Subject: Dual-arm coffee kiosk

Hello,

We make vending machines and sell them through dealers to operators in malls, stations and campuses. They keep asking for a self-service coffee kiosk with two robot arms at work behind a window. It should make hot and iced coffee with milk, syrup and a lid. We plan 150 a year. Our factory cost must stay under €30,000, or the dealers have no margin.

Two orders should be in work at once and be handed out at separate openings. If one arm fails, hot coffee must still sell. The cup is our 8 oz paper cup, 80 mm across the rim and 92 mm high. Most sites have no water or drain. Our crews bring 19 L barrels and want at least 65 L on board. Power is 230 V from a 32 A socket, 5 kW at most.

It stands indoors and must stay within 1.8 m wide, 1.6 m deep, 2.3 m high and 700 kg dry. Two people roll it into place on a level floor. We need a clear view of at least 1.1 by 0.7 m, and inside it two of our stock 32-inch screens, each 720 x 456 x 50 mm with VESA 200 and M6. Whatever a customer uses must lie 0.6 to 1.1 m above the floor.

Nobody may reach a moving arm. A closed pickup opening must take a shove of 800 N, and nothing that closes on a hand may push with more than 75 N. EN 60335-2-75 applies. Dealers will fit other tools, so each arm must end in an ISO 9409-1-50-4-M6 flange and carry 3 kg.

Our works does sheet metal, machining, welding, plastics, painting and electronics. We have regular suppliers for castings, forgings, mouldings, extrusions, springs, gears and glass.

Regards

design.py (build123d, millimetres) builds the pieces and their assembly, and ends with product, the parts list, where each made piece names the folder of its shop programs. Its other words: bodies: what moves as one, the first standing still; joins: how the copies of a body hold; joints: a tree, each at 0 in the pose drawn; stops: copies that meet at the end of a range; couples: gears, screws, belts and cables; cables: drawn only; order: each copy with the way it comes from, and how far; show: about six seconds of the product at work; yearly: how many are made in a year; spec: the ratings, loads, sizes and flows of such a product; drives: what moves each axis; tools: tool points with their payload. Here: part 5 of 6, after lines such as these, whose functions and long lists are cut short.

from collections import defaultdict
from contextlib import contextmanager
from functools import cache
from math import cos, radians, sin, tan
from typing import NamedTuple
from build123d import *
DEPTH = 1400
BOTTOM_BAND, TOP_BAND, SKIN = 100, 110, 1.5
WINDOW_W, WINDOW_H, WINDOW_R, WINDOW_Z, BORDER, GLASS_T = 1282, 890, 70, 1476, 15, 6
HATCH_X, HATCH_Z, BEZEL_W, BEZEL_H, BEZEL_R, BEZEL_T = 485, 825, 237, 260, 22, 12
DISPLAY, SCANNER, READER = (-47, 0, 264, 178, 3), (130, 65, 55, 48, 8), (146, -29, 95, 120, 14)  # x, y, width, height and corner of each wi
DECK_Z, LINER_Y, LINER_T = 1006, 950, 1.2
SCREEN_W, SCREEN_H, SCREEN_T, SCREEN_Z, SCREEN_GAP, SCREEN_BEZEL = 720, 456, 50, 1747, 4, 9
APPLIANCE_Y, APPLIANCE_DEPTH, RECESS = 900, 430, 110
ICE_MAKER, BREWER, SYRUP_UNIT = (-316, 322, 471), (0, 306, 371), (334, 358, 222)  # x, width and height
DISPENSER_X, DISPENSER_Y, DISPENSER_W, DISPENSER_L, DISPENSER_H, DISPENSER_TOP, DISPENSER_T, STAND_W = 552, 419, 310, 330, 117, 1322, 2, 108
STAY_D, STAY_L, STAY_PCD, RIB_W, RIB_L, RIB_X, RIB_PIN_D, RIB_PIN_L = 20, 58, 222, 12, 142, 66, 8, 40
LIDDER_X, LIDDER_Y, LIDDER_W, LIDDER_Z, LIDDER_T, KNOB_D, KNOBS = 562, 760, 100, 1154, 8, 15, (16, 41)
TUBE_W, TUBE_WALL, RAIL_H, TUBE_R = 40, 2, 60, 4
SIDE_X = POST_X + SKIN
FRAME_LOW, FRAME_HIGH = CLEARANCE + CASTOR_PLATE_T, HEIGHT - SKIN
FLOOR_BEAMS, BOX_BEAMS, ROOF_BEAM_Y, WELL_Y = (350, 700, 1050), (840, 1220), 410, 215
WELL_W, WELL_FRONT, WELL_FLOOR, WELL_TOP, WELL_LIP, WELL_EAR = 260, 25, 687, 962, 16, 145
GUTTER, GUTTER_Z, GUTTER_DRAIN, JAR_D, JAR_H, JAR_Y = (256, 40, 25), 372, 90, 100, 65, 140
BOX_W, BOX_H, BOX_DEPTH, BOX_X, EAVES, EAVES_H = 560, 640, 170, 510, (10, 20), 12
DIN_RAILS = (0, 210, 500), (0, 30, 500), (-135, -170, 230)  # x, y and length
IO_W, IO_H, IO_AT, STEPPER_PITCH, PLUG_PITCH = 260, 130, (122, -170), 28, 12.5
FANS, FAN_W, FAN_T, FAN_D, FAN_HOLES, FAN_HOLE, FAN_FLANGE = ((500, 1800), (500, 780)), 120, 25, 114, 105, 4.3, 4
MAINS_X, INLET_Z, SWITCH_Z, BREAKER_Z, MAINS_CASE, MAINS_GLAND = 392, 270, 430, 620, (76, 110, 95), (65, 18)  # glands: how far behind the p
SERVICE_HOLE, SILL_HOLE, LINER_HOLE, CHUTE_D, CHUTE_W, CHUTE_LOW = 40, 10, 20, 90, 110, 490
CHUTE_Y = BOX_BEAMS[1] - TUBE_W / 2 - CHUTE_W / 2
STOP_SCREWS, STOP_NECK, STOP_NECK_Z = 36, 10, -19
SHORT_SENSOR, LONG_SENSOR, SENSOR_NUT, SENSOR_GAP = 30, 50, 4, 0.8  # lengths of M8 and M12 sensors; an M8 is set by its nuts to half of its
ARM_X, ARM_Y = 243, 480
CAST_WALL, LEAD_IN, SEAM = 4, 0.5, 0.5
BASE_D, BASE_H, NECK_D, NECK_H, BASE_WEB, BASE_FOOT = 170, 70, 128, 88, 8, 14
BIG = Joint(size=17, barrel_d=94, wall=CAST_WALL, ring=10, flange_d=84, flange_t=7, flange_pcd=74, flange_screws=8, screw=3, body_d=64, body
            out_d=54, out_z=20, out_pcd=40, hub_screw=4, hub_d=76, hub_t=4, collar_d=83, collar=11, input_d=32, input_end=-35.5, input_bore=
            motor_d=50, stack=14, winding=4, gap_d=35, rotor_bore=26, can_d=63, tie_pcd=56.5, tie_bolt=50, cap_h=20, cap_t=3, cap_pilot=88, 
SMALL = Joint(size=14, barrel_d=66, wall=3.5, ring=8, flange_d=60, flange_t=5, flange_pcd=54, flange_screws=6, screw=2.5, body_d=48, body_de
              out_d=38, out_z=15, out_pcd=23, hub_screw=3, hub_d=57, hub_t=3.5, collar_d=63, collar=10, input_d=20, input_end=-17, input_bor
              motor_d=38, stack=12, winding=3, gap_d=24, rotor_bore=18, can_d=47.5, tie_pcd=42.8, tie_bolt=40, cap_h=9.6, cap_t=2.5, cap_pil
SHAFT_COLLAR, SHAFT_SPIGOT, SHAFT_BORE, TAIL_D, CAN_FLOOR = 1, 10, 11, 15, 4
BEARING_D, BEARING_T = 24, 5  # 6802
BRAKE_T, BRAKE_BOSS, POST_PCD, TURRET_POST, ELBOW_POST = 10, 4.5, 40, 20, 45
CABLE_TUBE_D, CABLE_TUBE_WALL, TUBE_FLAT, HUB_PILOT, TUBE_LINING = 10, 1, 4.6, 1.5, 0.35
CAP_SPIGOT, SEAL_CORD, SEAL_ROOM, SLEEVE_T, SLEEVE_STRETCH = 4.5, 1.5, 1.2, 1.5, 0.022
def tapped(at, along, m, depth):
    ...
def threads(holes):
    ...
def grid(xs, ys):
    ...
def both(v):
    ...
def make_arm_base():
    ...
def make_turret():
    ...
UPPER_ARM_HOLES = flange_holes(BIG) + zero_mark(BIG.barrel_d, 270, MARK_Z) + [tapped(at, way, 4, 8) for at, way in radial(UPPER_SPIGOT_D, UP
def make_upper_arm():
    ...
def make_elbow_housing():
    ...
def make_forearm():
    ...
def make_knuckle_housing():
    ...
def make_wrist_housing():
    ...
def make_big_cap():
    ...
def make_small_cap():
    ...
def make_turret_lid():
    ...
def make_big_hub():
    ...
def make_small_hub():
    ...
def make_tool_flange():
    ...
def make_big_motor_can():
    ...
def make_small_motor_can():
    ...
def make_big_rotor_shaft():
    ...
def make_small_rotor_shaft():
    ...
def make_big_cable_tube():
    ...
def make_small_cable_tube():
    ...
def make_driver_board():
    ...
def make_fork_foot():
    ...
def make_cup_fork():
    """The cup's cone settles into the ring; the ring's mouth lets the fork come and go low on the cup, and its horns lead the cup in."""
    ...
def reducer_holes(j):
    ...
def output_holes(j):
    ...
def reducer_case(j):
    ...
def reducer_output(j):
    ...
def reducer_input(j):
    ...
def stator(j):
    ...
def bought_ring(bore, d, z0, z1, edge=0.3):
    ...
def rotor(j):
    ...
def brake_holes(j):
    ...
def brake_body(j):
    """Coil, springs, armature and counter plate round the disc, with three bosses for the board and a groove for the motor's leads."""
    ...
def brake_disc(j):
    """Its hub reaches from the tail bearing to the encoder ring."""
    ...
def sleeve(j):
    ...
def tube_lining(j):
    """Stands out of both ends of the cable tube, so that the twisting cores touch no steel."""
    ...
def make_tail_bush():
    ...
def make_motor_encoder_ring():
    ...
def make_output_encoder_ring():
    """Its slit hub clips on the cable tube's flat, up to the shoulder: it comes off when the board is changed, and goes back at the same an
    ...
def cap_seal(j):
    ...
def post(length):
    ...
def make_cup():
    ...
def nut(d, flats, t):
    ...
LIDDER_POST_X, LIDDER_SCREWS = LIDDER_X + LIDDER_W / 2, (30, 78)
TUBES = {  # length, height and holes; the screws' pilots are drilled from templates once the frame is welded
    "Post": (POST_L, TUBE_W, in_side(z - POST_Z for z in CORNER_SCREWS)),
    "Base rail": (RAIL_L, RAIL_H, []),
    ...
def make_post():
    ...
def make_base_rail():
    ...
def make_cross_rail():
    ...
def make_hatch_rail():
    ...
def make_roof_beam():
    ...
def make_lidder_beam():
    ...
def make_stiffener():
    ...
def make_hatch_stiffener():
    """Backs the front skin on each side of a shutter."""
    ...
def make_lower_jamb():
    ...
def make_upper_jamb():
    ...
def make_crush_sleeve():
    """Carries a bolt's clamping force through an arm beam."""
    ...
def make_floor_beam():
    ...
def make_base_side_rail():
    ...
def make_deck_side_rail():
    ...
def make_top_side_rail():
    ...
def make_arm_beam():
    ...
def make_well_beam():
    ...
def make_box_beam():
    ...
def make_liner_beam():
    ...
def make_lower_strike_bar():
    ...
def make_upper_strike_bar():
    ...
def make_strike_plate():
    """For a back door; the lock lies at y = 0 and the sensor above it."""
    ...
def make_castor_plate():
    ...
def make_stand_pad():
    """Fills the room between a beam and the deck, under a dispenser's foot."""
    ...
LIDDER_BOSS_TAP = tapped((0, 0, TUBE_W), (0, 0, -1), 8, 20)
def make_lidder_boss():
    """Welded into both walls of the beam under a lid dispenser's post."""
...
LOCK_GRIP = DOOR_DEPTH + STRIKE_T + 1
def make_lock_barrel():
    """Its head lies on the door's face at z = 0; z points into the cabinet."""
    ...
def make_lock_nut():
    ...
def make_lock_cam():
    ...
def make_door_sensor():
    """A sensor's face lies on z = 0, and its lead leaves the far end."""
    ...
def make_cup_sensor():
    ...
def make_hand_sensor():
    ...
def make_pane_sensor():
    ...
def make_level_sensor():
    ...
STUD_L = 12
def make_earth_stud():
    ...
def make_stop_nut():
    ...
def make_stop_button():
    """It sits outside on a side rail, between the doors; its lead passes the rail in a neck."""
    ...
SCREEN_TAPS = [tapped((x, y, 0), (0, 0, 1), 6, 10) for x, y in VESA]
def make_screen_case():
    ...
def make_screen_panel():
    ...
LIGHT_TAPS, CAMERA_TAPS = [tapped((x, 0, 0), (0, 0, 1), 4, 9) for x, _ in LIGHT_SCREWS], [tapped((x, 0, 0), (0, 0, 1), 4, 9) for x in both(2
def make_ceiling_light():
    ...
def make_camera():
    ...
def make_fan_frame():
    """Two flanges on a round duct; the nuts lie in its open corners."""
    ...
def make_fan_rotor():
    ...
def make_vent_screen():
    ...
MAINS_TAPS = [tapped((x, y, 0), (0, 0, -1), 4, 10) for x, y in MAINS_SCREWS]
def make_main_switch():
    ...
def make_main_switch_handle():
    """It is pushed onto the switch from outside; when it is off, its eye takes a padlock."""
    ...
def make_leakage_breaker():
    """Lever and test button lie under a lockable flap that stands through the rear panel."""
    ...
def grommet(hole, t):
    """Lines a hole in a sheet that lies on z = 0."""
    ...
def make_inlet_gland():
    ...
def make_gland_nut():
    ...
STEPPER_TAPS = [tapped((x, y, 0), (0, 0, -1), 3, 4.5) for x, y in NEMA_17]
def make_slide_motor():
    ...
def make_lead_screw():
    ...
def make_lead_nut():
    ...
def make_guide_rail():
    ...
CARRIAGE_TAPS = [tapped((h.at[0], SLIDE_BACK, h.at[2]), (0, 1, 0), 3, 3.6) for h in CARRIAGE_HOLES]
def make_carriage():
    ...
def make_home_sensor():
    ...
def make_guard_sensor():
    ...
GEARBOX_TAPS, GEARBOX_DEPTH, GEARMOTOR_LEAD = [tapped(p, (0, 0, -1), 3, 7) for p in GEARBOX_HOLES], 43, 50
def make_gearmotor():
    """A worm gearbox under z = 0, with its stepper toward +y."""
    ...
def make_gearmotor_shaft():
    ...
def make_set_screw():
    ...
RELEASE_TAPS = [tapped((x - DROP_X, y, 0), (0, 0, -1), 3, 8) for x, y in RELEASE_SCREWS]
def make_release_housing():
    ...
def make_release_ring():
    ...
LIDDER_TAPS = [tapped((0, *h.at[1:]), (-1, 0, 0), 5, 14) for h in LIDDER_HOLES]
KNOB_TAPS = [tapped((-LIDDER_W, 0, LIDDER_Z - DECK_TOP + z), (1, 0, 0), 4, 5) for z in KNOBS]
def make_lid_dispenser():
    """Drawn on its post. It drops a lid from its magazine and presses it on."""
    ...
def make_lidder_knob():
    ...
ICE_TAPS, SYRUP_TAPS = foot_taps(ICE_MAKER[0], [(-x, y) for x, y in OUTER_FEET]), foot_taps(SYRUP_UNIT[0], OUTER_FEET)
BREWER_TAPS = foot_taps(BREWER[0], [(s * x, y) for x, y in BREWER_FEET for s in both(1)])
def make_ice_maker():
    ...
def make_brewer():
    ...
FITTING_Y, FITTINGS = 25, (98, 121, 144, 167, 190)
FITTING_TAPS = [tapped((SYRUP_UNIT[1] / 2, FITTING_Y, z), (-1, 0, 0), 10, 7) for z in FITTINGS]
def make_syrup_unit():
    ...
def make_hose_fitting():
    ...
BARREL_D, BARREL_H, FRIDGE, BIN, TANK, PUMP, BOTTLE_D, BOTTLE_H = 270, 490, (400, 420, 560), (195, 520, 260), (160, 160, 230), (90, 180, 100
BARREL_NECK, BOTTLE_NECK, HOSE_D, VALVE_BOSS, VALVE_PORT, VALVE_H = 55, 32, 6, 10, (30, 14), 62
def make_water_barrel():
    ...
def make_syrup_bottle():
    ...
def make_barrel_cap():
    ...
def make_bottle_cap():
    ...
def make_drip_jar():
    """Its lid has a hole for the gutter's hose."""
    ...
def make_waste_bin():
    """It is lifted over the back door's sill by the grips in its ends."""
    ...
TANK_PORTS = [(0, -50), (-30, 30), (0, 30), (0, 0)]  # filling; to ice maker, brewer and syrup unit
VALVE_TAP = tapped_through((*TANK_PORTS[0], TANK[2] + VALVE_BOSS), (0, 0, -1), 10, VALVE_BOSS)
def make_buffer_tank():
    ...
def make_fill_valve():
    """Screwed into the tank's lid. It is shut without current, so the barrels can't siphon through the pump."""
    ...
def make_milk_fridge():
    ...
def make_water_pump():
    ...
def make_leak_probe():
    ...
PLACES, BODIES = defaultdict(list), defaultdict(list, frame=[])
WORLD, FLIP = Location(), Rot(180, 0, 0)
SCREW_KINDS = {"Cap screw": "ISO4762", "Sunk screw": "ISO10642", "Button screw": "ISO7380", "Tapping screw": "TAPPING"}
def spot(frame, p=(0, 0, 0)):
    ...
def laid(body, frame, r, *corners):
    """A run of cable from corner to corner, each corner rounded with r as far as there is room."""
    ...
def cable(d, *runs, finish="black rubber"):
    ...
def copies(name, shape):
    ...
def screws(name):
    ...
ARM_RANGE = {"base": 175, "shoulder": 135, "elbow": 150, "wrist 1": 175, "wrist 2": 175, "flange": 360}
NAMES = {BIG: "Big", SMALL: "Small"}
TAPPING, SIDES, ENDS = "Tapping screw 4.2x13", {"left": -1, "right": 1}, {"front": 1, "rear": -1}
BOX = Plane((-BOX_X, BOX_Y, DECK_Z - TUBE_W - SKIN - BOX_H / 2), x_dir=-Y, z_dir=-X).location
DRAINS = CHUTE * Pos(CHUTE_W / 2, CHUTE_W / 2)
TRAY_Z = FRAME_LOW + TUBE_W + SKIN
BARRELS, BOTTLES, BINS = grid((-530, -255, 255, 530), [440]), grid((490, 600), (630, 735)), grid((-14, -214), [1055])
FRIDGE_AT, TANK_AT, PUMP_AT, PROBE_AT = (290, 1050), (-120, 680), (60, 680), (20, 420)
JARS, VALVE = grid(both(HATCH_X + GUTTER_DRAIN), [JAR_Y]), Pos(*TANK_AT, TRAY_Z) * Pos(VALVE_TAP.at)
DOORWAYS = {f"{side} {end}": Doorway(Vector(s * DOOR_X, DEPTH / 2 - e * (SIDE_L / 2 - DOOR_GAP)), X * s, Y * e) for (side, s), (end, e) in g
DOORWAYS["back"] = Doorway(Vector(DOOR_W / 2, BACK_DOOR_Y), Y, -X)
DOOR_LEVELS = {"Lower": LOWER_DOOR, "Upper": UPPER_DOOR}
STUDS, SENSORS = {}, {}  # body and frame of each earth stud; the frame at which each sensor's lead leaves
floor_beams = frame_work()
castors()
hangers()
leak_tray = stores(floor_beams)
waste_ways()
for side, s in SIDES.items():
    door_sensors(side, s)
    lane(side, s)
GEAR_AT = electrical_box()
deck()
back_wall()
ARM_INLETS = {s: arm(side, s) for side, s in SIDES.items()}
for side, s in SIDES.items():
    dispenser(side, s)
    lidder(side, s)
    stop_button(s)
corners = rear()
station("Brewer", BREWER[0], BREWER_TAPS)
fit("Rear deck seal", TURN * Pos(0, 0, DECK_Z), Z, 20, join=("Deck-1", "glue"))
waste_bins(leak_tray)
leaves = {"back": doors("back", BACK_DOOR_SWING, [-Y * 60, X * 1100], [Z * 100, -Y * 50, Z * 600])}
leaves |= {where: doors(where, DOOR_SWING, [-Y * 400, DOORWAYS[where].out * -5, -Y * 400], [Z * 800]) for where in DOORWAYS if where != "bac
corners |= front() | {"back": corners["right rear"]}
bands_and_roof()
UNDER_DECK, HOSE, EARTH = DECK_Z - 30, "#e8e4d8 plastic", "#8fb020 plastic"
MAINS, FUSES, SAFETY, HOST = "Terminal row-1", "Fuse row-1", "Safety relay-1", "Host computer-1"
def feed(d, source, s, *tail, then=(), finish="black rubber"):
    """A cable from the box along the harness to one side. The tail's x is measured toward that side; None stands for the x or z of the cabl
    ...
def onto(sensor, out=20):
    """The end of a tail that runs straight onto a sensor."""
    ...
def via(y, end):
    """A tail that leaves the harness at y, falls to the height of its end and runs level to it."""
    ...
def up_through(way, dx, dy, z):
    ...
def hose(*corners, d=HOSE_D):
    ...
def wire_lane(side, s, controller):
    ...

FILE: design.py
def wire_side(side, s, controller):
    feed(BIG.cable, controller, s, (ARM_X, ARM_Y, DECK_Z + NECK_H), then=ARM_INLETS[s])
    wire_lane(side, s, controller)
    x, y, z = *DISPENSER_WAY, DISPENSER_TOP - 60
    index = onto(f"{side} index")
    feed(3, controller, s, (x - 8, y, index[0][2]), (x - 8, *index[0][1:]), *index)
    lead = (DISPENSER_X, DISPENSER_Y + s * GEARMOTOR_LEAD)
    feed(4, f"{side} turret", s, (x, y - 8, z - 10), (*lead, z - 10), (*lead, DISPENSER_TOP - DISPENSER_T - GEARBOX_DEPTH))
    for d, plug, v, up in ((4, f"{side} release", 0, 15), (3, f"{side} release sensors", 8, 30)):
        feed(d, plug, s, (x, y + v, z + up), (x - 30, DISPENSER_Y + s * 80, z + up), (DISPENSER_X + DROP_X + 23, DISPENSER_Y + s * 80, z + up))
    x, y = LIDDER_WAY
    back, z = LIDDER_Y + 55, LIDDER_Z + 70
    feed(5, f"{side} lidder", s, (x - 9, y, z), (x - 9, back + 40, z), (LIDDER_X, back + 40, z), (LIDDER_X, back, z))
    neck = (DEPTH / 2, DECK_Z - RAIL_H / 2 + STOP_NECK_Z)
    feed(4, SAFETY, s, (LIDDER_X, DEPTH / 2, None), (LIDDER_POST_X + 40, *neck), (SIDE_X - TUBE_W / 2 - 2, *neck))
    for n, end in enumerate(ENDS):
        upper = onto(f"Upper {side} {end}", 16)
        feed(3, SAFETY, s, *onto(f"Lower {side} {end}", 16))
        feed(3, SAFETY, s, (x + 7, y + 8 * n - 8, DECK_TOP + 150), (*upper[0][:2], DECK_TOP + 220), *upper)
    for d, source, dx, up in ((5, FUSES, -7, -8), (6, HOST, 1, 8)):  # a screen's supply and signal
        feed(d, source, s, *up_through(REAR_WAY, dx, -11, SCREEN_Z + up), (SCREEN_X, REAR_WAY[1] - 11, SCREEN_Z + up), (SCREEN_X, LINER_Y, SCREEN_Z + up))


def off_stud(what, out=30):
    """From the tip of an earth stud straight out."""
    return [spot(STUDS[what][1], (0, 0, STUD_L + z)) for z in (0, out)]


def earthing():
    """The terminal row earths box and frame, each on a stud of its own; every door and panel has its lead from there."""
    def lead(a, b, *between):
        cable(3, laid("frame", WORLD, 12, *off_stud(a), *between, *off_stud(b)[::-1]), finish=EARTH)

    tip, (x, y, z) = ((-u, v, w) for u, v, w in off_stud("frame", 16))
    feed(4, MAINS, -1, (None, y + 45, z), (x - 24, y + 45, z), (x - 24, y, z), (x, y, z), tip, finish=EARTH)
    x, y = 25 - BOX_W / 2, DIN_RAILS[1][1]
    beside = [spot(BOX, p) for p in ((GEAR_AT[MAINS] - GEAR["Terminal row"][2] / 2, y, 42), (x, y, 42), (x, BOX_PORTS[2][1], 42))]
    cable(4, laid("frame", WORLD, 16, *beside, *off_stud("box")[::-1]), finish=EARTH)
    lead("box", "cover", spot(BOX, (-100, -270, 90)), spot(BOX, (-100, -240, 125)))
    for level, where in grid(DOOR_LEVELS, DOORWAYS):  # each hangs in a loop that lets its door swing
        on_post, on_door, body = off_stud((level, where, "post"), 16), off_stud((level, where, "door")), STUDS[level, where, "door"][0]
        low = [(*p[:2], p[2] - 110) for p in (on_post[1], on_door[1])]
        cable(3, laid("frame", WORLD, 12, *on_post, low[0]), laid(body, WORLD, 12, low[1], *on_door[::-1]), finish=EARTH)
    for what, where in (("Front skin", "left front"), ("Rear panel", "right rear")):
        x, y, z = off_stud(what)[1]
        lead(what, ("Lower", where, "post"), (x, off_stud(("Lower", where, "post"))[1][1], z))
    lead("tray", ("Lower", "left front", "post"))
    lead("roof", ("Upper", "right front", "post"))


def wire_kiosk():
    for k, (side, s) in enumerate(SIDES.items(), 1):
        wire_side(side, s, f"Arm controller-{k}")
    earthing()
    x, y, high = *REAR_WAY, LINER_WAY_Z
    for d, s, wall, z in ((8, -1, ICE_MAKER[1] / 2 - ICE_MAKER[0], DECK_TOP + 80), (10, 1, BREWER[1] / 2, DECK_TOP + 290)):  # cord and data line of ice maker and brewer
        feed(d, MAINS, s, *up_through(REAR_WAY, 10, -1, z), (wall, y - 1, z))
        feed(5, HOST, s, *up_through(REAR_WAY, -11, -1, z + 30), (wall, y - 1, z + 30))
    feed(5, "syrup", 1, *up_through(REAR_WAY, -8, 10, DECK_TOP + 60), (SYRUP_UNIT[0] + SYRUP_UNIT[1] / 2, y + 10, DECK_TOP + 60))
    feed(7, MAINS, 1, (*FRIDGE_AT, TRAY_Z + FRIDGE[2]))
    feed(5, "pump", -1, (-PUMP_AT[0], PUMP_AT[1] + 30, TRAY_Z + PUMP[2]))
    u, v, z = spot(VALVE, (0, 0, VALVE_H))
    feed(3, "valve", -1, (-u, v, z))
    feed(3, "leak", -1, (-PROBE_AT[0], PROBE_AT[1], TRAY_Z + 18))
    feed(3, "tank", -1, (-TANK_AT[0] - 45, TANK_AT[1] - 20, TRAY_Z + TANK[2] + 15))
    feed(3, "bin", -1, *onto("bin"))
    lower, upper = (onto(f"{level} back", 30) for level in DOOR_LEVELS)
    feed(3, SAFETY, -1, *via(lower[0][1], lower))
    feed(3, SAFETY, -1, *up_through(REAR_WAY, -6, 11, upper[0][2]), (x - 6, *upper[0][1:]), *upper)
    (fan_x, upper), (_, lower) = FANS
    feed(3, FUSES, -1, *up_through(REAR_WAY, 2, 11, upper), (x + 2, DEPTH - 16, upper), (fan_x + FAN_W / 2, DEPTH - 16, upper))
    feed(3, FUSES, -1, (fan_x, DEPTH - 16, lower + FAN_W / 2))
    for source, dx, end in ((FUSES, 5, (LIGHT_L / 2 - 20, LIGHT_Y, FRAME_HIGH - 22)), *((HOST, -2.5 * s - 2.5, (s * CAMERA_AT[0], CAMERA_AT[1] + 31, FRAME_HIGH - 18)) for s in both(1))):
        feed(4, source, 1, *up_through(REAR_WAY, dx, 7, high), (x + dx, end[1], high), (*end[:2], high), end, finish="#c8c9cb plastic")
    for n, (u, v, *_) in enumerate(CONSOLE_UNITS.values()):
        feed(5, HOST, -1, (-u, 320 + 10 * n, None), (-u, WELL_Y, None), (-u, 70, CONSOLE_FRONT_Z + v), (-u, 2 * SKIN + BAR_W, CONSOLE_FRONT_Z + v))
    (u, v), z = SILL_WAY, WINDOW_Z - WINDOW_H / 2 + BORDER + SLOT_Y
    feed(3, FUSES, -1, (u, 310, None), (u, v, None), (u, v, z), (u, 2 * SKIN - GLASS_Z + SILL_LIGHT_T, z))


def wire_box():
    """The mains cord, and the links from terminal to terminal."""
    def terminal(copy, edge, n):
        """The n-th from the left on the upper (1) or lower (-1) edge."""
        row, _, w, h, depth = GEAR[copy.rpartition("-")[0]]
        return GEAR_AT[copy] + 9 * (n - (w // 10 - 1) / 2), DIN_RAILS[row][1] + edge * (h / 2 - 6), SKIN + depth - 18

    def on_board(u, v):
        return IO_AT[0] + u, IO_AT[1] + v, 25

    def gland(z, way, out=0):
        return -MAINS_X, DEPTH - 2 * SKIN - MAINS_GLAND[0], z + way * (MAINS_CASE[1] / 2 + MAINS_GLAND[1] + out)

    x, y, z = terminal(MAINS, 1, 0)
    inside = [spot(BOX, p) for p in ((*BOX_GLAND, 130), (x, y + 1, 130), (x, y + 1, z + 4))]
    for way in ([(-MAINS_X, DEPTH + 60, INLET_Z), (*gland(SWITCH_Z, -1)[:2], INLET_Z), gland(SWITCH_Z, -1)], [gland(SWITCH_Z, 1), gland(BREAKER_Z, -1)],
                [gland(BREAKER_Z, 1), gland(BREAKER_Z, 1, 20), (-MAINS_X, *inside[0][1:]), *inside]):
        cable(13, laid("frame", WORLD, 45, *way))
    supplies = ("Display supply-1", "Control supply-1", "Arm supply-1", "Arm supply-2")
    links = [(terminal(MAINS, 1, 7 + n), terminal(supply, -1, 0)) for n, supply in enumerate(supplies)]
    links += [(terminal(supply, 1, 1), terminal(FUSES, -1, n)) for n, supply in enumerate(supplies[:2])]
    links += [(terminal(FUSES, 1, 2 + n), terminal(load, -1, 0)) for n, load in enumerate((SAFETY, "Arm controller-1", "Arm controller-2", "Router-1", HOST))]
    poles = [(terminal(f"Arm supply-{k}", 1, 1), terminal(f"Arm controller-{k}", -1, 2)) for k in (1, 2)] + [(terminal(FUSES, 1, 0), on_board(*IO_FEEDS["supply"]))]
    for n, (source, load) in enumerate(poles):  # each rail of the drives passes both contactors
        links += [(source, terminal("Contactor-1", 1, n)), (terminal("Contactor-1", -1, n), terminal("Contactor-2", -1, n)), (terminal("Contactor-2", 1, n), load)]
    for k, side in enumerate(SIDES, 1):
        links += [(terminal(SAFETY, -1, k), terminal(f"Contactor-{k}", 1, 3)), (on_board(*IO_FEEDS["to lanes"]), terminal(FUSES, -1, 7 + k)),
                  (terminal(FUSES, 1, 7 + k), terminal(SAFETY, 1, 2 + k)), (terminal(SAFETY, -1, 2 + k), on_board(*IO_FEEDS[f"{side} lane"]))]
    links += [(terminal(FUSES, 1, 1), on_board(*IO_FEEDS["logic"])), (terminal(FUSES, 1, 7), terminal(SAFETY, 1, 5)), (terminal(SAFETY, -1, 5), on_board(*IO_FEEDS["shutters"]))]
    talks = [terminal(copy, 1, 1) for copy in (SAFETY, "Arm controller-1", "Arm controller-2", "Router-1")]
    links += [(end, terminal(HOST, 1, n)) for n, end in enumerate(talks)] + [(terminal(HOST, -1, 4), on_board(*IO_FEEDS["host"]))]
    for n, (a, b) in enumerate(links):
        z = BOX_DEPTH - 14 - 3 * (n % 5)
        cable(4, laid("frame", BOX, 16, a, (*a[:2], z), (*b[:2], z), b), finish="grey plastic")


def plumbing():
    neck, over = TRAY_Z + BARREL_H + 50, TRAY_Z + FRIDGE[2] + 50
    for n, (u, v) in enumerate(BARRELS):
        x, y, z = PUMP_AT[0] - 12 + 8 * n, PUMP_AT[1] - PUMP[1] / 2, TRAY_Z + 55
        hose((u, v, TRAY_Z + 15), (u, v, neck + 8 * n), (x, y - 70, neck + 8 * n), (x, y - 70, z), (x, y, z))
    draws, (u, v, z) = [(TANK_AT[0] + dx, TANK_AT[1] + dy) for dx, dy in TANK_PORTS[1:]], spot(VALVE, (VALVE_PORT[0] / 2, 0, VALVE_PORT[1]))
    hose((PUMP_AT[0], v, TRAY_Z + PUMP[2]), (PUMP_AT[0], v, z), (u, v, z))
    for source, (x, y) in zip(draws, (OUTER_WAY, BREWER_WAY)):
        hose((*source, TRAY_Z + 15), (*source, over), (-x, y - 11, over), (-x, y - 11, DECK_TOP))
    # The fridge stands right under the brewer. Its insulated milk line holds 4 ml, and after each drink the brewer sends hot water to the fridge's valve to flush it.
    (x, y), top = BREWER_WAY, TRAY_Z + FRIDGE[2]
    for d, u, v, finish in ((14, x, y - 7, HOSE), (6, x - 7, y + 8, HOSE), (4, x + 7, y + 8, "black rubber")):
        cable(d, laid("frame", WORLD, 0, (u, v, top), (u, v, DECK_TOP)), finish=finish)
    tip = SYRUP_UNIT[0] + SYRUP_UNIT[1] / 2 + 4
    for n, (source, z) in enumerate(zip([*BOTTLES, draws[2]], FITTINGS)):
        u, v = HOSE_WAY[0] - 14 + 7 * n, HOSE_WAY[1]
        hose((*source, TRAY_Z + 10), (*source, over), (u, v, over), (u, v, DECK_TOP + z), (u, APPLIANCE_Y + FITTING_Y, DECK_TOP + z), (tip, APPLIANCE_Y + FITTING_Y, DECK_TOP + z))
    # The drains of syrup unit, wells, brewer and ice maker fall all the way to the second bin.
    grates = [[(x, y + 7, DECK_TOP), (x, y + 7, over + 100)] for x, y in (OUTER_WAY, *((-u, v) for u, v in APPLIANCE_WAYS))]
    wells = []
    for s in (1, -1):
        (u, v), x, z = DRAIN_AT, 20 * s - 40, WELL_FLOOR - NIPPLE_L
        wells.append([(s * HATCH_X + u, v, z), (s * HATCH_X + u, v, z - 55), (s * HATCH_X + u, WELL_Y + 35, z - 60), (x, WELL_Y + 35, z - 75), (x, PUMP_AT[1], z - 90)])
    for way, at in zip((grates[0] + [(-CHUTE_W, CHUTE_Y - CHUTE_W, over + 20)], *wells, *grates[1:]), DRAIN_PORTS):
        hose(*way, spot(DRAINS, (*at, 70)), spot(DRAINS, (*at, -10)), d=DRAIN_HOSE)
    for x, y in JARS:  # what passes the wipers runs from the gutter into a jar, which is emptied with the bins
        v, high, low = 2 * SKIN + GUTTER[1] / 2, GUTTER_Z - NIPPLE_L, TRAY_Z + JAR_H - 10
        hose((x, v, high), (x, v, high - 52), (x, y, low + 62), (x, y, low), d=DRAIN_HOSE)


wire_kiosk()
wire_box()
plumbing()


# ---------------------------------------------------------------- what the pieces are
def made(name, material, finish, holes=(), **more):
    return {name: {"folder": name.lower().replace(" ", "_"), "material": material, "finish": finish, **({"threads": threads(holes)} if holes else {}), **more}}


def bought(name, sold_as, material, finish, grams, holes=(), **more):
    return {name: {"bought": sold_as, "material": material, "finish": finish, "grams": grams, **({"threads": threads(holes)} if holes else {}), **more}}


WHITE, YELLOW, DARK, STEEL = "#f4f4f2 paint", "#f0b91e paint", "#55565a paint", "stainless steel"
CAST, BAR, STAINLESS, FERRITIC, SHEET, TUBE = "aluminium A356", "aluminium 6061-T6", "stainless steel 304", "stainless steel 430", "steel DC01", "mild steel S235"
REDUCER = {BIG: "strain wave reducer with crossed roller bearing, hollow shaft, size 17 high torque, 100:1, 31 N m at 2000 rpm, mean 51 N m, peak 70 N m",
           SMALL: "strain wave reducer with crossed roller bearing, short hollow shaft, size 14, 100:1, 7.8 N m, peak 20 N m"}
MOTOR = {BIG: "frameless torque motor 50 x 14, 48 V, 4.9 A, 0.54 N m, peak 1.75 N m", SMALL: "frameless torque motor 38 x 12, 48 V, 2 A, 0.16 N m, peak 0.5 N m"}
BRAKE = {BIG: "flat spring-applied brake 63 x 10, 0.6 N m, 48 V 6 W", SMALL: "flat spring-applied brake 48 x 10, 0.3 N m, 48 V 4 W"}
# The field of poles 1.28 long dies away within a few millimetres: a sensor gets about 0.2% of its signal from the disc on the board's other side.
ENCODER = "axial nonius encoder disc 30 x 2.5, 32 and 31 pole pairs"
GRAMS = {BIG: (680, 200, 120, 112, 49, 170, 16), SMALL: (230, 75, 35, 62, 20, 90, 10)}
PIECES = (
    made("Arm base", CAST, WHITE) | made("Turret", CAST, WHITE) | made("Upper arm", CAST, WHITE, UPPER_ARM_HOLES) | made("Elbow housing", CAST, WHITE)
    | made("Forearm", CAST, WHITE) | made("Knuckle housing", CAST, WHITE) | made("Wrist housing", CAST, WHITE)
    | made("Big cap", BAR, WHITE) | made("Small cap", BAR, WHITE) | made("Turret lid", BAR, WHITE)
    | made("Tool flange", BAR, "anodised aluminium") | made("Fork foot", BAR, "anodised aluminium") | made("Cup fork", BAR, "anodised aluminium")
    | made("Driver board", "FR4", "green")
    | bought("Motor encoder ring", f"{ENCODER}, bore 15", "steel with bonded ferrite", "dark grey plastic", 8)
    | bought("Output encoder ring", f"{ENCODER}, on a spring clip for 10 with flat", "steel with bonded ferrite", "dark grey plastic", 9)
    | bought("Tail bush", "wrapped plain bush 10 x 12 x 8, lined with PTFE, ISO 3547", "phosphor bronze", "bronze", 2)
    | {"Tail bearing inner ring": {"bought": "BEARING 6802"}, "Tail bearing outer ring": {"bought": "BEARING 6802"}, "Dowel 6x12": {"bought": "ISO2338 6x12"}}
    | bought("Cup", "paper cup 8 oz, rim 80", "card", "white paper", 8, prop=True)
)
for j, size in NAMES.items():
    grams = GRAMS[j]
    PIECES |= (
        made(f"{size} hub", "steel C45", "blackened steel") | made(f"{size} motor can", BAR, "aluminium") | made(f"{size} rotor shaft", "steel C45", "blackened steel")
        | made(f"{size} cable tube", STAINLESS, STEEL)
        | bought(f"{size} reducer case", REDUCER[j], "alloy steel", "grey steel", grams[0], reducer_holes(j))
        | bought(f"{size} reducer output", REDUCER[j], "bearing steel", "bright steel", grams[1], output_holes(j))
        | bought(f"{size} reducer input", REDUCER[j], "alloy steel", "bright steel", grams[2])
        | bought(f"{size} stator", MOTOR[j], "laminated steel and copper", "copper", grams[3])
        | bought(f"{size} rotor", MOTOR[j], "steel with neodymium magnets", "nickel", grams[4])
        | bought(f"{size} brake body", BRAKE[j], "mild steel S235", "zinc steel", grams[5], brake_holes(j))
        | bought(f"{size} brake disc", BRAKE[j], "steel hub with linings", "blackened steel", grams[6])
        | bought(f"{size} sleeve", f"elastic joint band {j.collar_d} x {j.collar}", "rubber EPDM", "black rubber", j.collar_d // 16)
        | bought(f"{size} tube lining", f"nylon sleeving 7.9 x {TUBE_LINING}, {j.hub_top - j.tube_end + 2 * SEAM:.0f} long", "PA6", "white plastic", 1)
        | {f"{size} cap seal": {"bought": f"ORING {j.cap_pilot - 2 * SEAL_ROOM:g}x{SEAL_CORD}"}}
    )
for length in (SMALL.post, BIG.post, TURRET_POST, ELBOW_POST):
    PIECES |= bought(f"Post M3x{length}", f"hexagon spacer M3 x {length}, male and female", "brass", "brass", length / 5,
                     threads=threads([tapped((0, 0, length), (0, 0, -1), 3, 7)]) + [{"male": True, "d": 3, "pitch": 0.5, "from": [0, 0, 0], "to": [0, 0, -6]}])

BLACK, GREY = "#1b1b1c plastic", "#c8c9cb paint"
LEAD_SCREW_SET = "lead screw stepper NEMA 17, 1.7 A, 0.45 N m, Tr8 x 8 x 360 with nut, and a spring-applied brake of 0.25 N m, 24 V 4 W"
GEARMOTOR = "geared stepper NEMA 17, 1.7 A, self-locking worm gearbox 50:1, 3 N m, shaft 8 with flat"
RELEASE, CASTOR, FAN = "cup release ring for rim 80, with geared DC motor 24 V 5 W, park switch and drop sensor", "swivel castor 75 x 46 with total brake, 250 kg", "fan 120 x 25, brushless motor 24 V 3 W"
LOCK, SCREEN, GUIDE = "quarter-turn cam lock 19, 16 across its flats, grip 26", "screen 32 inch, 12 V 36 W, VESA 200", "miniature profile rail 12 x 350 with carriage"
MAIN_SWITCH, SEALANT = "enclosed main switch 230 V 40 A, two poles, IP65, with padlock handle", "MS polymer sealant for food areas"


def outer_thread(d, pitch, z0, z1):
    return [{"male": True, "d": d, "pitch": pitch, "from": [0, 0, z0], "to": [0, 0, z1]}]


def inner_thread(d, pitch, t):
    return [{"male": False, "d": d, "pitch": pitch, "from": [0, 0, 0], "to": [0, 0, t]}]


for name in (*TUBES, "Lower strike bar", "Upper strike bar", "Castor plate", "Arm plate", "Crush sleeve", "Stand pad", "Lift stop", "Floor strip"):
    PIECES |= made(name, TUBE, GREY)
for names, material, finish in (
    (("Front skin", "Rear panel", "Corner", "Roof", "Lower door", "Upper door"), SHEET, WHITE), (("Bottom band", "Top band"), SHEET, YELLOW),
    (("Liner", "Electrical box", "Box cover", "Cover tab", "Drip roof", "Dispenser cover"), SHEET, GREY), (("Dispenser stand", "Stand foot"), SHEET, DARK), (("Lidder post", "Stand rib"), TUBE, DARK),
    (("Stiffener", "Hatch stiffener", "Lower jamb", "Upper jamb", "Strike plate", "Glazing bar", "Guide bar"), TUBE, WHITE),
    (("Harness hanger", "Fan guard", "Clamp strip", "Console carrier"), SHEET, "zinc steel"),
    (("Deck", "Leak tray", "Well", "Well floor", "Well ear", "Slide bar", "Rod collar", "Lift platform", "Lift rod", "Grounds chute", "Drain bracket", "Lidder anvil"), STAINLESS, STEEL),
    (("Gutter", "Sensor bracket"), STAINLESS, STEEL), (("Flap",), FERRITIC, STEEL), (PACKERS, "PVC", "white plastic"),
    (("Hatch bezel", "Console body"), "ABS", "#f0b91e paint"), (("Console frame",), "ABS", WHITE), (("Console face",), "acrylic", "#3a3a3c plastic"),
    (("Sill trim",), "acrylic", BLACK), (("Shutter",), "PC", "#a87a14 plastic"), (("Magazine spacer",), "acrylic", "clear"),
    (("Magazine tube",), "acrylic", "#c3c5c6 plastic"), (("Shutter guide",), "acetal (POM)", "white plastic"), (("Drum", "Magazine stay"), "ABS", "#9a9b9d plastic"), (("Drive hub",), BAR, "aluminium"), (("Control board",), "FR4", "green"),
):
    for name in names:
        PIECES |= made(name, material, finish)
PIECES |= (

    made("Slide channel", SHEET, "zinc steel", END_STOPS) | made("Slide", FERRITIC, STEEL, NOSE_HOLES) | made("Flap bracket", SHEET, "zinc steel", FLAP_SENSOR_HOLES)
    | made("Dispenser housing", SHEET, DARK, [INDEX_HOLE._replace(tap_depth=DISPENSER_T)]) | made("Lidder boss", TUBE, GREY, [LIDDER_BOSS_TAP])
    | bought("Castor top", CASTOR, "mild steel S235", "black paint", 230) | bought("Castor fork", CASTOR, "mild steel S235", "black paint", 520) | bought("Castor wheel", CASTOR, "PA6", BLACK, 220)
    | bought("Hinge pin half", "weld-on lift-off hinge 10 x 60, pin half", "steel C45", WHITE, 23) | bought("Hinge socket half", "weld-on lift-off hinge 10 x 60, socket half", TUBE, WHITE, 13)
    | bought("Lock barrel", LOCK, "zinc", "chrome", 45, threads=outer_thread(LOCK_D, 1, 0, LOCK_GRIP - 0.2)) | bought("Lock cam", LOCK, "mild steel S235", "zinc steel", 18)
    | bought("Lock nut", "lock nut M19 x 1", "brass", "nickel", 4, threads=inner_thread(LOCK_D, 1, 3))
    | bought("Door sensor", "inductive safety sensor M12 x 1 x 50, range 4, two outputs, 24 V", "brass", "nickel", 30, threads=outer_thread(12, 1, 0, LONG_SENSOR))
    | bought("Cup sensor", "diffuse light sensor M12 x 1 x 50, range 100, 24 V", "brass", "nickel", 25, threads=outer_thread(12, 1, 0, LONG_SENSOR))
    | bought("Hand sensor", "diffuse light sensor M12 x 1 x 50 with a wide beam, range 220, 24 V", "brass", "nickel", 25, threads=outer_thread(12, 1, 0, LONG_SENSOR))
    | bought("Level sensor", "ultrasonic sensor M12 x 1 x 50, range 200, 24 V", "brass", "nickel", 25, threads=outer_thread(12, 1, 0, LONG_SENSOR))
    | bought("Earth stud", "weld stud M5 x 12 with toothed washer, ring terminal and nut", STAINLESS, STEEL, 4)
    | bought("Drain nipple", "weld-on hose nipple 14", STAINLESS, STEEL, 12) | bought("Glide", "self-adhesive nylon glide 10 x 7.5", "PA6", "grey plastic", 0.7)
    | bought("Rod wiper", "rod wiper 12 x 18 x 3.5 / 5, for food", "rubber EPDM", "black rubber", 0.6) | bought("Rod bush", "polymer plain bush 12 x 14 x 8, for food", "acetal (POM)", "white plastic", 0.5)
    | bought("Outer wiper", "self-adhesive wiper lip for food, 205 long", "rubber EPDM", "black rubber", 6) | bought("Inner wiper", "edge trim with wiper lip for food, 185 long", "rubber EPDM", "black rubber", 18)
    | bought("Front deck seal", "self-adhesive L seal 8 x 5.5 for food, 1590 long", "rubber EPDM", "grey rubber", 70)
    | bought("Rear deck seal", "self-adhesive L seal 8 x 5.5 for food, 1530 long", "rubber EPDM", "grey rubber", 67)
    | bought("Base seal", f"{SEALANT}, bead 7 x 550", "rubber", "white rubber", 22) | bought("Tray seal", f"{SEALANT}, bead 4 x 5300", "rubber", "grey rubber", 150)
    | bought("Band seal", f"{SEALANT}, bead 3 x 5700", "rubber", "white rubber", 72) | bought("Vent screen", "self-adhesive insect screen 210 x 240, mesh 1", "PVC", BLACK, 30)
    | bought("Pane sensor", "coded magnetic safety sensor M12 x 1 x 50, range 6, two outputs, 24 V", "brass", "nickel", 30, threads=outer_thread(12, 1, 0, LONG_SENSOR))
    | bought("Pane magnet", "coded magnet 10 x 3 for a safety sensor, sealed", "ferrite", "dark grey plastic", 1.2)
    | bought("Main switch", MAIN_SWITCH, "PC V0", "grey plastic", 380, MAINS_TAPS) | bought("Main switch handle", MAIN_SWITCH, "PA6", "red plastic", 30)
    | bought("Leakage breaker", "enclosed leakage and overcurrent circuit breaker 230 V 32 A, 30 mA, two poles, IP65, with lockable flap", "PC V0", "grey plastic", 480, MAINS_TAPS)
    | bought("Barrel cap", "push-on suction cap for neck 55, with air filter", "silicone", "blue rubber", 18) | bought("Bottle cap", "push-on suction cap for neck 32, with air filter", "silicone", "white rubber", 9)
    | bought("Fill valve", "solenoid valve for drinking water, direct acting, shut without current, hose 6 to M10, 24 V 5 W", "acetal (POM)", "white plastic", 95, threads=outer_thread(10, 1.5, 0, -9))
    | bought("Drip jar", "jar 0.45 L with lid", "PP", "white plastic", 48)
    | bought("Long edge trim", "edge trim for sheet 1.5, 995 long", "rubber EPDM", "black rubber", 17) | bought("Short edge trim", "edge trim for sheet 1.5, 515 long", "rubber EPDM", "black rubber", 8)
    | bought("Stop button", "emergency stop station, two opening contacts, 24 V", "PC", "red plastic", 110)
    | bought("Glass", "toughened glass 6", "glass", "clear", 17250) | bought("Window gasket", "glazing rubber, S section", "rubber EPDM", "black rubber", 820)
    | bought("Sill light", "LED light bar 385 x 15, 12 V 3 W", "PC", "#ffffff plastic", 20)
    | bought("Touch display", "touch display 12 inch, 12 V 10 W", "glass", "#161617 plastic", 1300, unit_taps(DISPLAY))
    | bought("Code scanner", "code scanner module, 5 V 2 W", "PC", "#6a6a6c plastic", 110, unit_taps(SCANNER))
    | bought("Card reader", "contactless card reader, 12 V 4 W", "PC", "#2e2e30 plastic", 380, unit_taps(READER))
    | bought("Screen case", SCREEN, "steel DC01", BLACK, 5200, SCREEN_TAPS) | bought("Screen panel", SCREEN, "glass", "#6b5d54 plastic", 2300)
    | bought("Ceiling light", "LED light bar 1100, 12 V 24 W", "PC", "white plastic", 900, LIGHT_TAPS) | bought("Camera", "dome camera, 12 V 3 W", "PC", "white plastic", 160, CAMERA_TAPS)
    | bought("Fan frame", FAN, "PBT-GF30", BLACK, 110) | bought("Fan rotor", FAN, "PBT-GF30", BLACK, 50)
    | bought("Inlet gland", "cable gland M25 x 1.5 with cord grip", "PA6", BLACK, 18, threads=outer_thread(25, 1.5, 0, -9))
    | bought("Gland nut", "lock nut M25 x 1.5", "PA6", BLACK, 3, threads=inner_thread(25, 1.5, 5))
    | bought("Slide motor", LEAD_SCREW_SET, "laminated steel and copper", "black paint", 360, STEPPER_TAPS) | bought("Lead screw", LEAD_SCREW_SET, STAINLESS, STEEL, 135)
    | bought("Lead nut", LEAD_SCREW_SET, "brass", "brass", 13)
    | bought("Guide rail", GUIDE, "bearing steel", "bright steel", 230) | bought("Carriage", GUIDE, "bearing steel", "bright steel", 35, CARRIAGE_TAPS)
    | bought("Home sensor", "inductive sensor M8 x 1 x 30, range 2, 24 V", "brass", "nickel", 12, threads=outer_thread(8, 1, 0, SHORT_SENSOR))
    | bought("Guard sensor", "inductive safety sensor M8 x 1 x 30, range 2, two outputs, 24 V", "brass", "nickel", 12, threads=outer_thread(8, 1, 0, SHORT_SENSOR))
    | bought("Gearmotor", GEARMOTOR, "laminated steel and copper", "black paint", 600, GEARBOX_TAPS) | bought("Gearmotor shaft", GEARMOTOR, "steel C45", "bright steel", 13)
    | bought("Set screw", "set screw ISO 4029 M4 x 6", "alloy steel", "blackened steel", 0.5, threads=outer_thread(4, 0.7, 0, -6))
    | bought("Release housing", RELEASE, "ABS", "white plastic", 380, RELEASE_TAPS) | bought("Release ring", RELEASE, "acetal (POM)", "white plastic", 35)
    | bought("Lid dispenser", "lid dispenser and press for rim 80, with start input and ready output, 24 V 30 W", "ABS", "#b9babc plastic", 3500, LIDDER_TAPS + KNOB_TAPS)
    | bought("Lidder knob", "knurled thumb screw M4 x 4, head 15", STAINLESS, STEEL, 8, threads=outer_thread(4, 0.7, 0, -4))
    | bought("Ice maker", "ice maker and dispenser with suction pump and a serial port for portions, 230 V 350 W", STAINLESS, "#6b6c6f paint", 34000, ICE_TAPS)
    | bought("Brewer", "bean-to-cup coffee machine with milk frother, rinse cycle and serial port, 230 V 2900 W with thermostat and thermal fuse", STAINLESS, DARK, 32000, BREWER_TAPS)
    | bought("Syrup unit", "syrup dispenser with five peristaltic pumps and their controller on CAN, 24 V 40 W", STAINLESS, DARK, 11000, FITTING_TAPS + SYRUP_TAPS)
    | bought("Hose fitting", "push-in fitting M10, hose 6", "acetal (POM)", "white plastic", 3, threads=outer_thread(10, 1.5, 0, -6))
    | bought("Milk fridge", "milk fridge 40 L with milk pump and rinse valve, 230 V 80 W", "steel DC01", "white paint", 19000) | bought("Water barrel", "water barrel 19 L", "PC", "#9cc4e4 plastic", 750)
    | bought("Waste bin", "waste bin 20 L with grips", "PP", "grey plastic", 1200) | bought("Buffer tank", "buffer tank 5 L with lid and two float switches, 24 V", "HDPE", "white plastic", 520, [VALVE_TAP._replace(tap_depth=VALVE_BOSS)])
    | bought("Water pump", "diaphragm pump for drinking water, with four-way inlet and rubber feet, 24 V 30 W", "PP", BLACK, 1400) | bought("Syrup bottle", "syrup bottle 1.5 L", "PET", "#c9a36a plastic", 60)
    | bought("Leak probe", "leak probe 24 V", "ABS", "white plastic", 40) | bought("Top hat rail", "top-hat rail 35 x 7.5 x 500, EN 60715", "steel DC01", "zinc steel", 170)
    | bought("Short top hat rail", "top-hat rail 35 x 7.5 x 230, EN 60715", "steel DC01", "zinc steel", 80)
    | {"Stop nut": {"bought": "ISO7040 M8"}, "Nut M3": {"bought": "ISO4032 M3"}, "Dowel 6x20": {"bought": "ISO2338 6x20"}, "Rib pin": {"bought": "ISO2338 8x40"}}
    | bought("Cover trim", "self-adhesive L trim 6.5 x 3, 465 long", "rubber EPDM", "grey rubber", 7)
    | {"Nut M4": {"bought": "ISO4032 M4"}, "Bezel insert": {"bought": "INSERT M4x8"}}
)
for name, sold_as, finish, grams in (
    ("Contactor", "contactor with three poles and a mirror contact, 60 V DC 32 A, coil 24 V", "grey plastic", 520),
    ("Arm supply", "power supply 48 V 20 A", "aluminium", 1900), ("Control supply", "power supply 24 V 20 A", "aluminium", 1000), ("Display supply", "power supply 12 V 15 A", "aluminium", 750),
    ("Terminal row", "terminal row 32 A with earth terminals and fuses", "grey plastic", 300), ("Fuse row", "row of sixteen fuse terminals for 12 V and 24 V, fuses 0.5 to 12 A", "grey plastic", 220),
    ("Safety relay", "configurable safety relay 24 V, twenty inputs of two channels, six relay outputs of 6 A", "yellow plastic", 620),
    ("Arm controller", "motion controller with CAN port, four inputs, brake chopper and an electronic 15 A fuse, 48 V", "black paint", 900), ("Host computer", "fanless computer 12 V 30 W", "black paint", 1100),
    ("Router", "mobile router 12 V 5 W", "black paint", 350),
):
    PIECES |= bought(name, f"{sold_as}, clips on rail 35", "PC", finish, grams)
for d, flats in ((8, 13), (12, 17)):
    PIECES |= bought(f"Sensor nut M{d}", f"thin nut M{d} x 1, {flats} across flats", "brass", "nickel", d / 3, threads=inner_thread(d, 1, SENSOR_NUT))
for hole in (SERVICE_HOLE, SILL_HOLE, LINER_HOLE):
    PIECES |= bought(f"Grommet {hole}", f"open grommet for hole {hole}", "rubber EPDM", "black rubber", hole / 16)
for name in PLACES:
    kind, _, size = name.rpartition(" ")
    if kind in SCREW_KINDS:
        PIECES[name] = {"bought": f"{SCREW_KINDS[kind]} {size}"}


if __name__ == "__main__":
    assembly = Compound(children=[
        *copies("Post", make_post()),  # Post
        *copies("Base side rail", make_base_side_rail()),  # Base side rail
        *copies("Deck side rail", make_deck_side_rail()),  # Deck side rail
        *copies("Top side rail", make_top_side_rail()),  # Top side rail
        *copies("Lower strike bar", make_lower_strike_bar()),  # Lower strike bar
        *copies("Upper strike bar", make_upper_strike_bar()),  # Upper strike bar
        *copies("Lift stop", make_lift_stop()),  # Lift stop
        *copies("Base rail", make_base_rail()),  # Base rail
        *copies("Hatch rail", make_hatch_rail()),  # Hatch rail
        *copies("Cross rail", make_cross_rail()),  # Cross rail
        *copies("Floor beam", make_floor_beam()),  # Floor beam
        *copies("Arm beam", make_arm_beam()),  # Arm beam
        *copies("Well beam", make_well_beam()),  # Well beam
        *copies("Box beam", make_box_beam()),  # Box beam
        *copies("Lidder beam", make_lidder_beam()),  # Lidder beam
        *copies("Roof beam", make_roof_beam()),  # Roof beam
        *copies("Liner beam", make_liner_beam()),  # Liner beam
        *copies("Crush sleeve", make_crush_sleeve()),  # Crush sleeve
        *copies("Stand pad", make_stand_pad()),  # Stand pad
        *copies("Lidder boss", make_lidder_boss()),  # Lidder boss
        *copies("Floor strip", make_floor_strip()),  # Floor strip
        *copies("Post packer", make_post_packer()),  # Post packer
        *copies("Band packer", make_band_packer()),  # Band packer
        *copies("Earth stud", make_earth_stud()),  # Earth stud
        *copies("Castor plate", make_castor_plate()),  # Castor plate
        *copies("Hinge pin half", make_hinge_pin_half()),  # Hinge pin half
        *copies("Castor top", make_castor_top()),  # Castor top
        *copies("Castor fork", make_castor_fork()),  # Castor fork
        *copies("Castor wheel", make_castor_wheel()),  # Castor wheel
        *copies("Harness hanger", make_harness_hanger()),  # Harness hanger
        *copies("Leak tray", make_leak_tray()),  # Leak tray
        *copies("Tray seal", make_tray_seal()),  # Tray seal
        *copies("Milk fridge", make_milk_fridge()),  # Milk fridge
        *copies("Water barrel", make_water_barrel()),  # Water barrel
        *copies("Waste bin", make_waste_bin()),  # Waste bin
        *copies("Buffer tank", make_buffer_tank()),  # Buffer tank
        *copies("Water pump", make_water_pump()),  # Water pump
        *copies("Syrup bottle", make_syrup_bottle()),  # Syrup bottle
        *copies("Barrel cap", make_barrel_cap()),  # Barrel cap
        *copies("Bottle cap", make_bottle_cap()),  # Bottle cap
        *copies("Fill valve", make_fill_valve()),  # Fill valve
        *copies("Drip jar", make_drip_jar()),  # Drip jar
        *copies("Leak probe", make_leak_probe()),  # Leak probe
        *copies("Grounds chute", make_grounds_chute()),  # Grounds chute
        *copies("Drain bracket", make_drain_bracket()),  # Drain bracket
        *copies("Level sensor", make_level_sensor()),  # Level sensor
        *copies("Electrical box", make_electrical_box()),  # Electrical box
        *copies("Cover tab", make_cover_tab()),  # Cover tab
        *copies("Drip roof", make_drip_roof()),  # Drip roof
        *copies("Long edge trim", edge_trim(*BOX_PORTS[0][2:])),  # Long edge trim
        *copies("Short edge trim", edge_trim(*BOX_PORTS[2][2:])),  # Short edge trim
        *copies("Post M3x12", post(12)),  # Post M3x12
        *copies("Nut M3", nut(3, 5.5, 2.4)),  # Nut M3
        *copies("Top hat rail", top_hat_rail(DIN_RAILS[0][2])),  # Top hat rail
        *copies("Short top hat rail", top_hat_rail(DIN_RAILS[2][2])),  # Short top hat rail
        *copies("Display supply", gear("Display supply")),  # Display supply
        *copies("Control supply", gear("Control supply")),  # Control supply
        *copies("Arm supply", gear("Arm supply")),  # Arm supply
        *copies("Contactor", gear("Contactor")),  # Contactor
        *copies("Arm controller", gear("Arm controller")),  # Arm controller
        *copies("Safety relay", gear("Safety relay")),  # Safety relay
        *copies("Router", gear("Router")),  # Router
        *copies("Host computer", gear("Host computer")),  # Host computer
        *copies("Terminal row", gear("Terminal row")),  # Terminal row
        *copies("Fuse row", gear("Fuse row")),  # Fuse row
        *copies("Control board", make_control_board()),  # Control board
        *copies("Box cover", make_box_cover()),  # Box cover
        *copies("Door sensor", make_door_sensor()),  # Door sensor
        *copies("Sensor nut M12", nut(12, 17, SENSOR_NUT)),  # Sensor nut M12
        *copies("Well", make_well()),  # Well
        *copies("Well ear", make_well_ear()),  # Well ear
        *copies("Well floor", make_well_floor()),  # Well floor
        *copies("Slide bar", make_slide_bar()),  # Slide bar
        *copies("Rod collar", make_rod_collar()),  # Rod collar
        *copies("Rod wiper", make_rod_wiper()),  # Rod wiper
        *copies("Rod bush", make_rod_bush()),  # Rod bush
        *copies("Inner wiper", make_inner_wiper()),  # Inner wiper
        *copies("Sensor bracket", make_sensor_bracket()),  # Sensor bracket
        *copies("Pane sensor", make_pane_sensor()),  # Pane sensor
        *copies("Drain nipple", make_drain_nipple()),  # Drain nipple
        *copies("Cup sensor", make_cup_sensor()),  # Cup sensor
        *copies("Hand sensor", make_hand_sensor()),  # Hand sensor
        *copies("Slide channel", make_slide_channel()),  # Slide channel
        *copies("Guide rail", make_guide_rail()),  # Guide rail
        *copies("Carriage", make_carriage()),  # Carriage
        *copies("Slide", make_slide()),  # Slide
        *copies("Lead nut", make_lead_nut()),  # Lead nut
        *copies("Slide motor", make_slide_motor()),  # Slide motor
        *copies("Lead screw", make_lead_screw()),  # Lead screw
        *copies("Home sensor", make_home_sensor()),  # Home sensor
        *copies("Guard sensor", make_guard_sensor()),  # Guard sensor
        *copies("Sensor nut M8", nut(8, 13, SENSOR_NUT)),  # Sensor nut M8
        *copies("Lift rod", make_lift_rod()),  # Lift rod
        *copies("Lift platform", make_lift_platform()),  # Lift platform
        *copies("Shutter", make_shutter()),  # Shutter
        *copies("Pane magnet", make_pane_magnet()),  # Pane magnet
        *copies("Flap bracket", make_flap_bracket()),  # Flap bracket
        *copies("Gearmotor", make_gearmotor()),  # Gearmotor
        *copies("Gearmotor shaft", make_gearmotor_shaft()),  # Gearmotor shaft
        *copies("Drive hub", make_drive_hub()),  # Drive hub
        *copies("Set screw", make_set_screw()),  # Set screw
        *copies("Flap", make_flap()),  # Flap
        *copies("Arm plate", make_arm_plate()),  # Arm plate
        *copies("Stop nut", make_stop_nut()),  # Stop nut
        *copies("Deck", make_deck()),  # Deck
        *copies("Front deck seal", make_front_deck_seal()),  # Front deck seal
        *copies("Rear deck seal", make_rear_deck_seal()),  # Rear deck seal
        *copies("Base seal", make_base_seal()),  # Base seal
        *copies("Grommet 40", grommet(SERVICE_HOLE, SKIN)),  # Grommet 40
        *copies("Grommet 10", grommet(SILL_HOLE, SKIN)),  # Grommet 10
        *copies("Dowel 6x20", bought_ring(0, 6, 0, 20)),  # Dowel 6x20
        *copies("Ice maker", make_ice_maker()),  # Ice maker
        *copies("Brewer", make_brewer()),  # Brewer
        *copies("Syrup unit", make_syrup_unit()),  # Syrup unit
        *copies("Liner", make_liner()),  # Liner
        *copies("Grommet 20", grommet(LINER_HOLE, LINER_T)),  # Grommet 20
        *copies("Hose fitting", make_hose_fitting()),  # Hose fitting
        *copies("Screen case", make_screen_case()),  # Screen case
        *copies("Screen panel", make_screen_panel()),  # Screen panel
        *copies("Turret", make_turret()),  # Turret
        *copies("Big reducer case", reducer_case(BIG)),  # Big reducer case
        *copies("Big reducer output", reducer_output(BIG)),  # Big reducer output
        *copies("Big reducer input", reducer_input(BIG)),  # Big reducer input
        *copies("Big rotor shaft", make_big_rotor_shaft()),  # Big rotor shaft
        *copies("Big rotor", rotor(BIG)),  # Big rotor
        *copies("Big motor can", make_big_motor_can()),  # Big motor can
        *copies("Tail bush", make_tail_bush()),  # Tail bush
        *copies("Big stator", stator(BIG)),  # Big stator
        *copies("Tail bearing inner ring", bought_ring(TAIL_D, 17.9, 0, BEARING_T)),  # Tail bearing inner ring
        *copies("Tail bearing outer ring", bought_ring(18.1, BEARING_D, 0, BEARING_T)),  # Tail bearing outer ring
        *copies("Big brake body", brake_body(BIG)),  # Big brake body
        *copies("Big brake disc", brake_disc(BIG)),  # Big brake disc
        *copies("Motor encoder ring", make_motor_encoder_ring()),  # Motor encoder ring
        *copies("Upper arm", make_upper_arm()),  # Upper arm
        *copies("Big hub", make_big_hub()),  # Big hub
        *copies("Big cable tube", make_big_cable_tube()),  # Big cable tube
        *copies("Big tube lining", tube_lining(BIG)),  # Big tube lining
        *copies("Driver board", make_driver_board()),  # Driver board
        *copies("Output encoder ring", make_output_encoder_ring()),  # Output encoder ring
        *copies("Post M3x15", post(15)),  # Post M3x15
        *copies("Big cap seal", cap_seal(BIG)),  # Big cap seal
        *copies("Big cap", make_big_cap()),  # Big cap
        *copies("Big sleeve", sleeve(BIG)),  # Big sleeve
        *copies("Arm base", make_arm_base()),  # Arm base
        *copies("Post M3x20", post(20)),  # Post M3x20
        *copies("Small cap seal", cap_seal(SMALL)),  # Small cap seal
        *copies("Turret lid", make_turret_lid()),  # Turret lid
        *copies("Elbow housing", make_elbow_housing()),  # Elbow housing
        *copies("Post M3x45", post(45)),  # Post M3x45
        *copies("Forearm", make_forearm()),  # Forearm
        *copies("Knuckle housing", make_knuckle_housing()),  # Knuckle housing
        *copies("Small reducer case", reducer_case(SMALL)),  # Small reducer case
        *copies("Small reducer output", reducer_output(SMALL)),  # Small reducer output
        *copies("Small reducer input", reducer_input(SMALL)),  # Small reducer input
        *copies("Small rotor shaft", make_small_rotor_shaft()),  # Small rotor shaft
        *copies("Small rotor", rotor(SMALL)),  # Small rotor
        *copies("Small motor can", make_small_motor_can()),  # Small motor can
        *copies("Small stator", stator(SMALL)),  # Small stator
        *copies("Small brake body", brake_body(SMALL)),  # Small brake body
        *copies("Small brake disc", brake_disc(SMALL)),  # Small brake disc
        *copies("Small hub", make_small_hub()),  # Small hub
        *copies("Small cable tube", make_small_cable_tube()),  # Small cable tube
        *copies("Small tube lining", tube_lining(SMALL)),  # Small tube lining
        *copies("Small cap", make_small_cap()),  # Small cap
        *copies("Wrist housing", make_wrist_housing()),  # Wrist housing
        *copies("Small sleeve", sleeve(SMALL)),  # Small sleeve
        *copies("Tool flange", make_tool_flange()),  # Tool flange
        *copies("Dowel 6x12", bought_ring(0, 6, 0, 12)),  # Dowel 6x12
        *copies("Fork foot", make_fork_foot()),  # Fork foot
        *copies("Cup fork", make_cup_fork()),  # Cup fork
        *copies("Cup", make_cup()),  # Cup
        *copies("Dispenser housing", make_dispenser_housing()),  # Dispenser housing
        *copies("Dispenser stand", make_dispenser_stand()),  # Dispenser stand
        *copies("Stand foot", make_stand_foot()),  # Stand foot
        *copies("Stand rib", make_stand_rib()),  # Stand rib
        *copies("Rib pin", bought_ring(0, RIB_PIN_D, 0, RIB_PIN_L)),  # Rib pin
        *copies("Glide", make_glide()),  # Glide
        *copies("Release housing", make_release_housing()),  # Release housing
        *copies("Release ring", make_release_ring()),  # Release ring
        *copies("Dispenser cover", make_dispenser_cover()),  # Dispenser cover
        *copies("Cover trim", make_cover_trim()),  # Cover trim
        *copies("Drum", make_drum()),  # Drum
        *copies("Magazine stay", make_magazine_stay()),  # Magazine stay
        *copies("Magazine tube", make_magazine_tube()),  # Magazine tube
        *copies("Magazine spacer", make_magazine_spacer()),  # Magazine spacer
        *copies("Lidder post", make_lidder_post()),  # Lidder post
        *copies("Lid dispenser", make_lid_dispenser()),  # Lid dispenser
        *copies("Lidder knob", make_lidder_knob()),  # Lidder knob
        *copies("Lidder anvil", make_lidder_anvil()),  # Lidder anvil
        *copies("Stop button", make_stop_button()),  # Stop button
        *copies("Front skin", make_front_skin()),  # Front skin
        *copies("Stiffener", make_stiffener()),  # Stiffener
        *copies("Hatch stiffener", make_hatch_stiffener()),  # Hatch stiffener
        *copies("Glazing bar", make_glazing_bar()),  # Glazing bar
        *copies("Corner", make_corner()),  # Corner
        *copies("Hatch bezel", make_hatch_bezel()),  # Hatch bezel
        *copies("Shutter guide", make_shutter_guide()),  # Shutter guide
        *copies("Guide bar", make_guide_bar()),  # Guide bar
        *copies("Bezel insert", bought_ring(4, INSERT_D, -INSERT_L, 0, 0)),  # Bezel insert
        *copies("Outer wiper", make_outer_wiper()),  # Outer wiper
        *copies("Gutter", make_gutter()),  # Gutter
        *copies("Glass", make_glass()),  # Glass
        *copies("Window gasket", make_window_gasket()),  # Window gasket
        *copies("Clamp strip", make_clamp_strip()),  # Clamp strip
        *copies("Sill trim", make_sill_trim()),  # Sill trim
        *copies("Sill light", make_sill_light()),  # Sill light
        *copies("Console body", make_console_body()),  # Console body
        *copies("Console frame", make_console_frame()),  # Console frame
        *copies("Console face", make_console_face()),  # Console face
        *copies("Console carrier", make_console_carrier()),  # Console carrier
        *copies("Touch display", make_touch_display()),  # Touch display
        *copies("Code scanner", make_code_scanner()),  # Code scanner
        *copies("Card reader", make_card_reader()),  # Card reader
        *copies("Lower door", make_lower_door()),  # Lower door

        *copies("Hinge socket half", make_hinge_socket_half()),  # Hinge socket half
        *copies("Lock barrel", make_lock_barrel()),  # Lock barrel
        *copies("Lock nut", make_lock_nut()),  # Lock nut
        *copies("Lock cam", make_lock_cam()),  # Lock cam
        *copies("Upper door", make_upper_door()),  # Upper door
        *copies("Rear panel", make_rear_panel()),  # Rear panel
        *copies("Lower jamb", make_lower_jamb()),  # Lower jamb
        *copies("Upper jamb", make_upper_jamb()),  # Upper jamb
        *copies("Strike plate", make_strike_plate()),  # Strike plate
        *copies("Fan frame", make_fan_frame()),  # Fan frame
        *copies("Fan rotor", make_fan_rotor()),  # Fan rotor
        *copies("Fan guard", make_fan_guard()),  # Fan guard
        *copies("Nut M4", nut(4, 7, 3.2)),  # Nut M4
        *copies("Vent screen", make_vent_screen()),  # Vent screen
        *copies("Main switch", make_main_switch()),  # Main switch
        *copies("Main switch handle", make_main_switch_handle()),  # Main switch handle
        *copies("Leakage breaker", make_leakage_breaker()),  # Leakage breaker
        *copies("Inlet gland", make_inlet_gland()),  # Inlet gland
        *copies("Gland nut", make_gland_nut()),  # Gland nut
        *copies("Bottom band", make_bottom_band()),  # Bottom band
        *copies("Top band", make_top_band()),  # Top band
        *copies("Roof", make_roof()),  # Roof
        *copies("Band seal", make_band_seal()),  # Band seal
        *copies("Ceiling light", make_ceiling_light()),  # Ceiling light
        *copies("Camera", make_camera()),  # Camera
        *screws("Button screw M3x6"),  # Button screw M3x6
        *screws("Button screw M3x8"),  # Button screw M3x8
        *screws("Button screw M4x8"),  # Button screw M4x8
        *screws("Button screw M4x10"),  # Button screw M4x10
        *screws("Button screw M5x8"),  # Button screw M5x8
        *screws("Button screw M5x10"),  # Button screw M5x10
        *screws("Button screw M5x12"),  # Button screw M5x12
        *screws("Button screw M5x16"),  # Button screw M5x16
        *screws("Button screw M5x20"),  # Button screw M5x20
        *screws("Button screw M6x10"),  # Button screw M6x10
        *screws("Button screw M6x16"),  # Button screw M6x16
        *screws("Button screw M8x12"),  # Button screw M8x12
        *screws("Cap screw M2.5x12"),  # Cap screw M2.5x12
        *screws("Cap screw M2.5x40"),  # Cap screw M2.5x40
        *screws("Cap screw M3x16"),  # Cap screw M3x16
        *screws("Cap screw M3x50"),  # Cap screw M3x50
        *screws("Cap screw M3x8"),  # Cap screw M3x8
        *screws("Cap screw M4x16"),  # Cap screw M4x16
        *screws("Cap screw M4x25"),  # Cap screw M4x25
        *screws("Cap screw M5x6"),  # Cap screw M5x6
        *screws("Cap screw M6x20"),  # Cap screw M6x20
        *screws("Cap screw M8x25"),  # Cap screw M8x25
        *screws("Sunk screw M3x10"),  # Sunk screw M3x10
        *screws("Sunk screw M3x6"),  # Sunk screw M3x6
        *screws("Sunk screw M3x8"),  # Sunk screw M3x8
        *screws("Sunk screw M4x10"),  # Sunk screw M4x10
        *screws("Sunk screw M4x12"),  # Sunk screw M4x12
        *screws("Sunk screw M4x8"),  # Sunk screw M4x8
        *screws("Sunk screw M8x65"),  # Sunk screw M8x65
        *screws("Tapping screw 3.5x25"),  # Tapping screw 3.5x25
        *screws("Tapping screw 4.2x13"),  # Tapping screw 4.2x13
        *screws("Tapping screw 4.2x9.5"),  # Tapping screw 4.2x9.5
    ])


def level(side, base, shoulder, elbow, swing):
    """The arm's joints for a pose in which the second wrist axis is upright and the cup level."""
    return {f"{side} {axis}": -SIDES[side] * v for axis, v in zip(ARM_RANGE, (base, shoulder, elbow, shoulder + elbow + 90, swing, -90))}
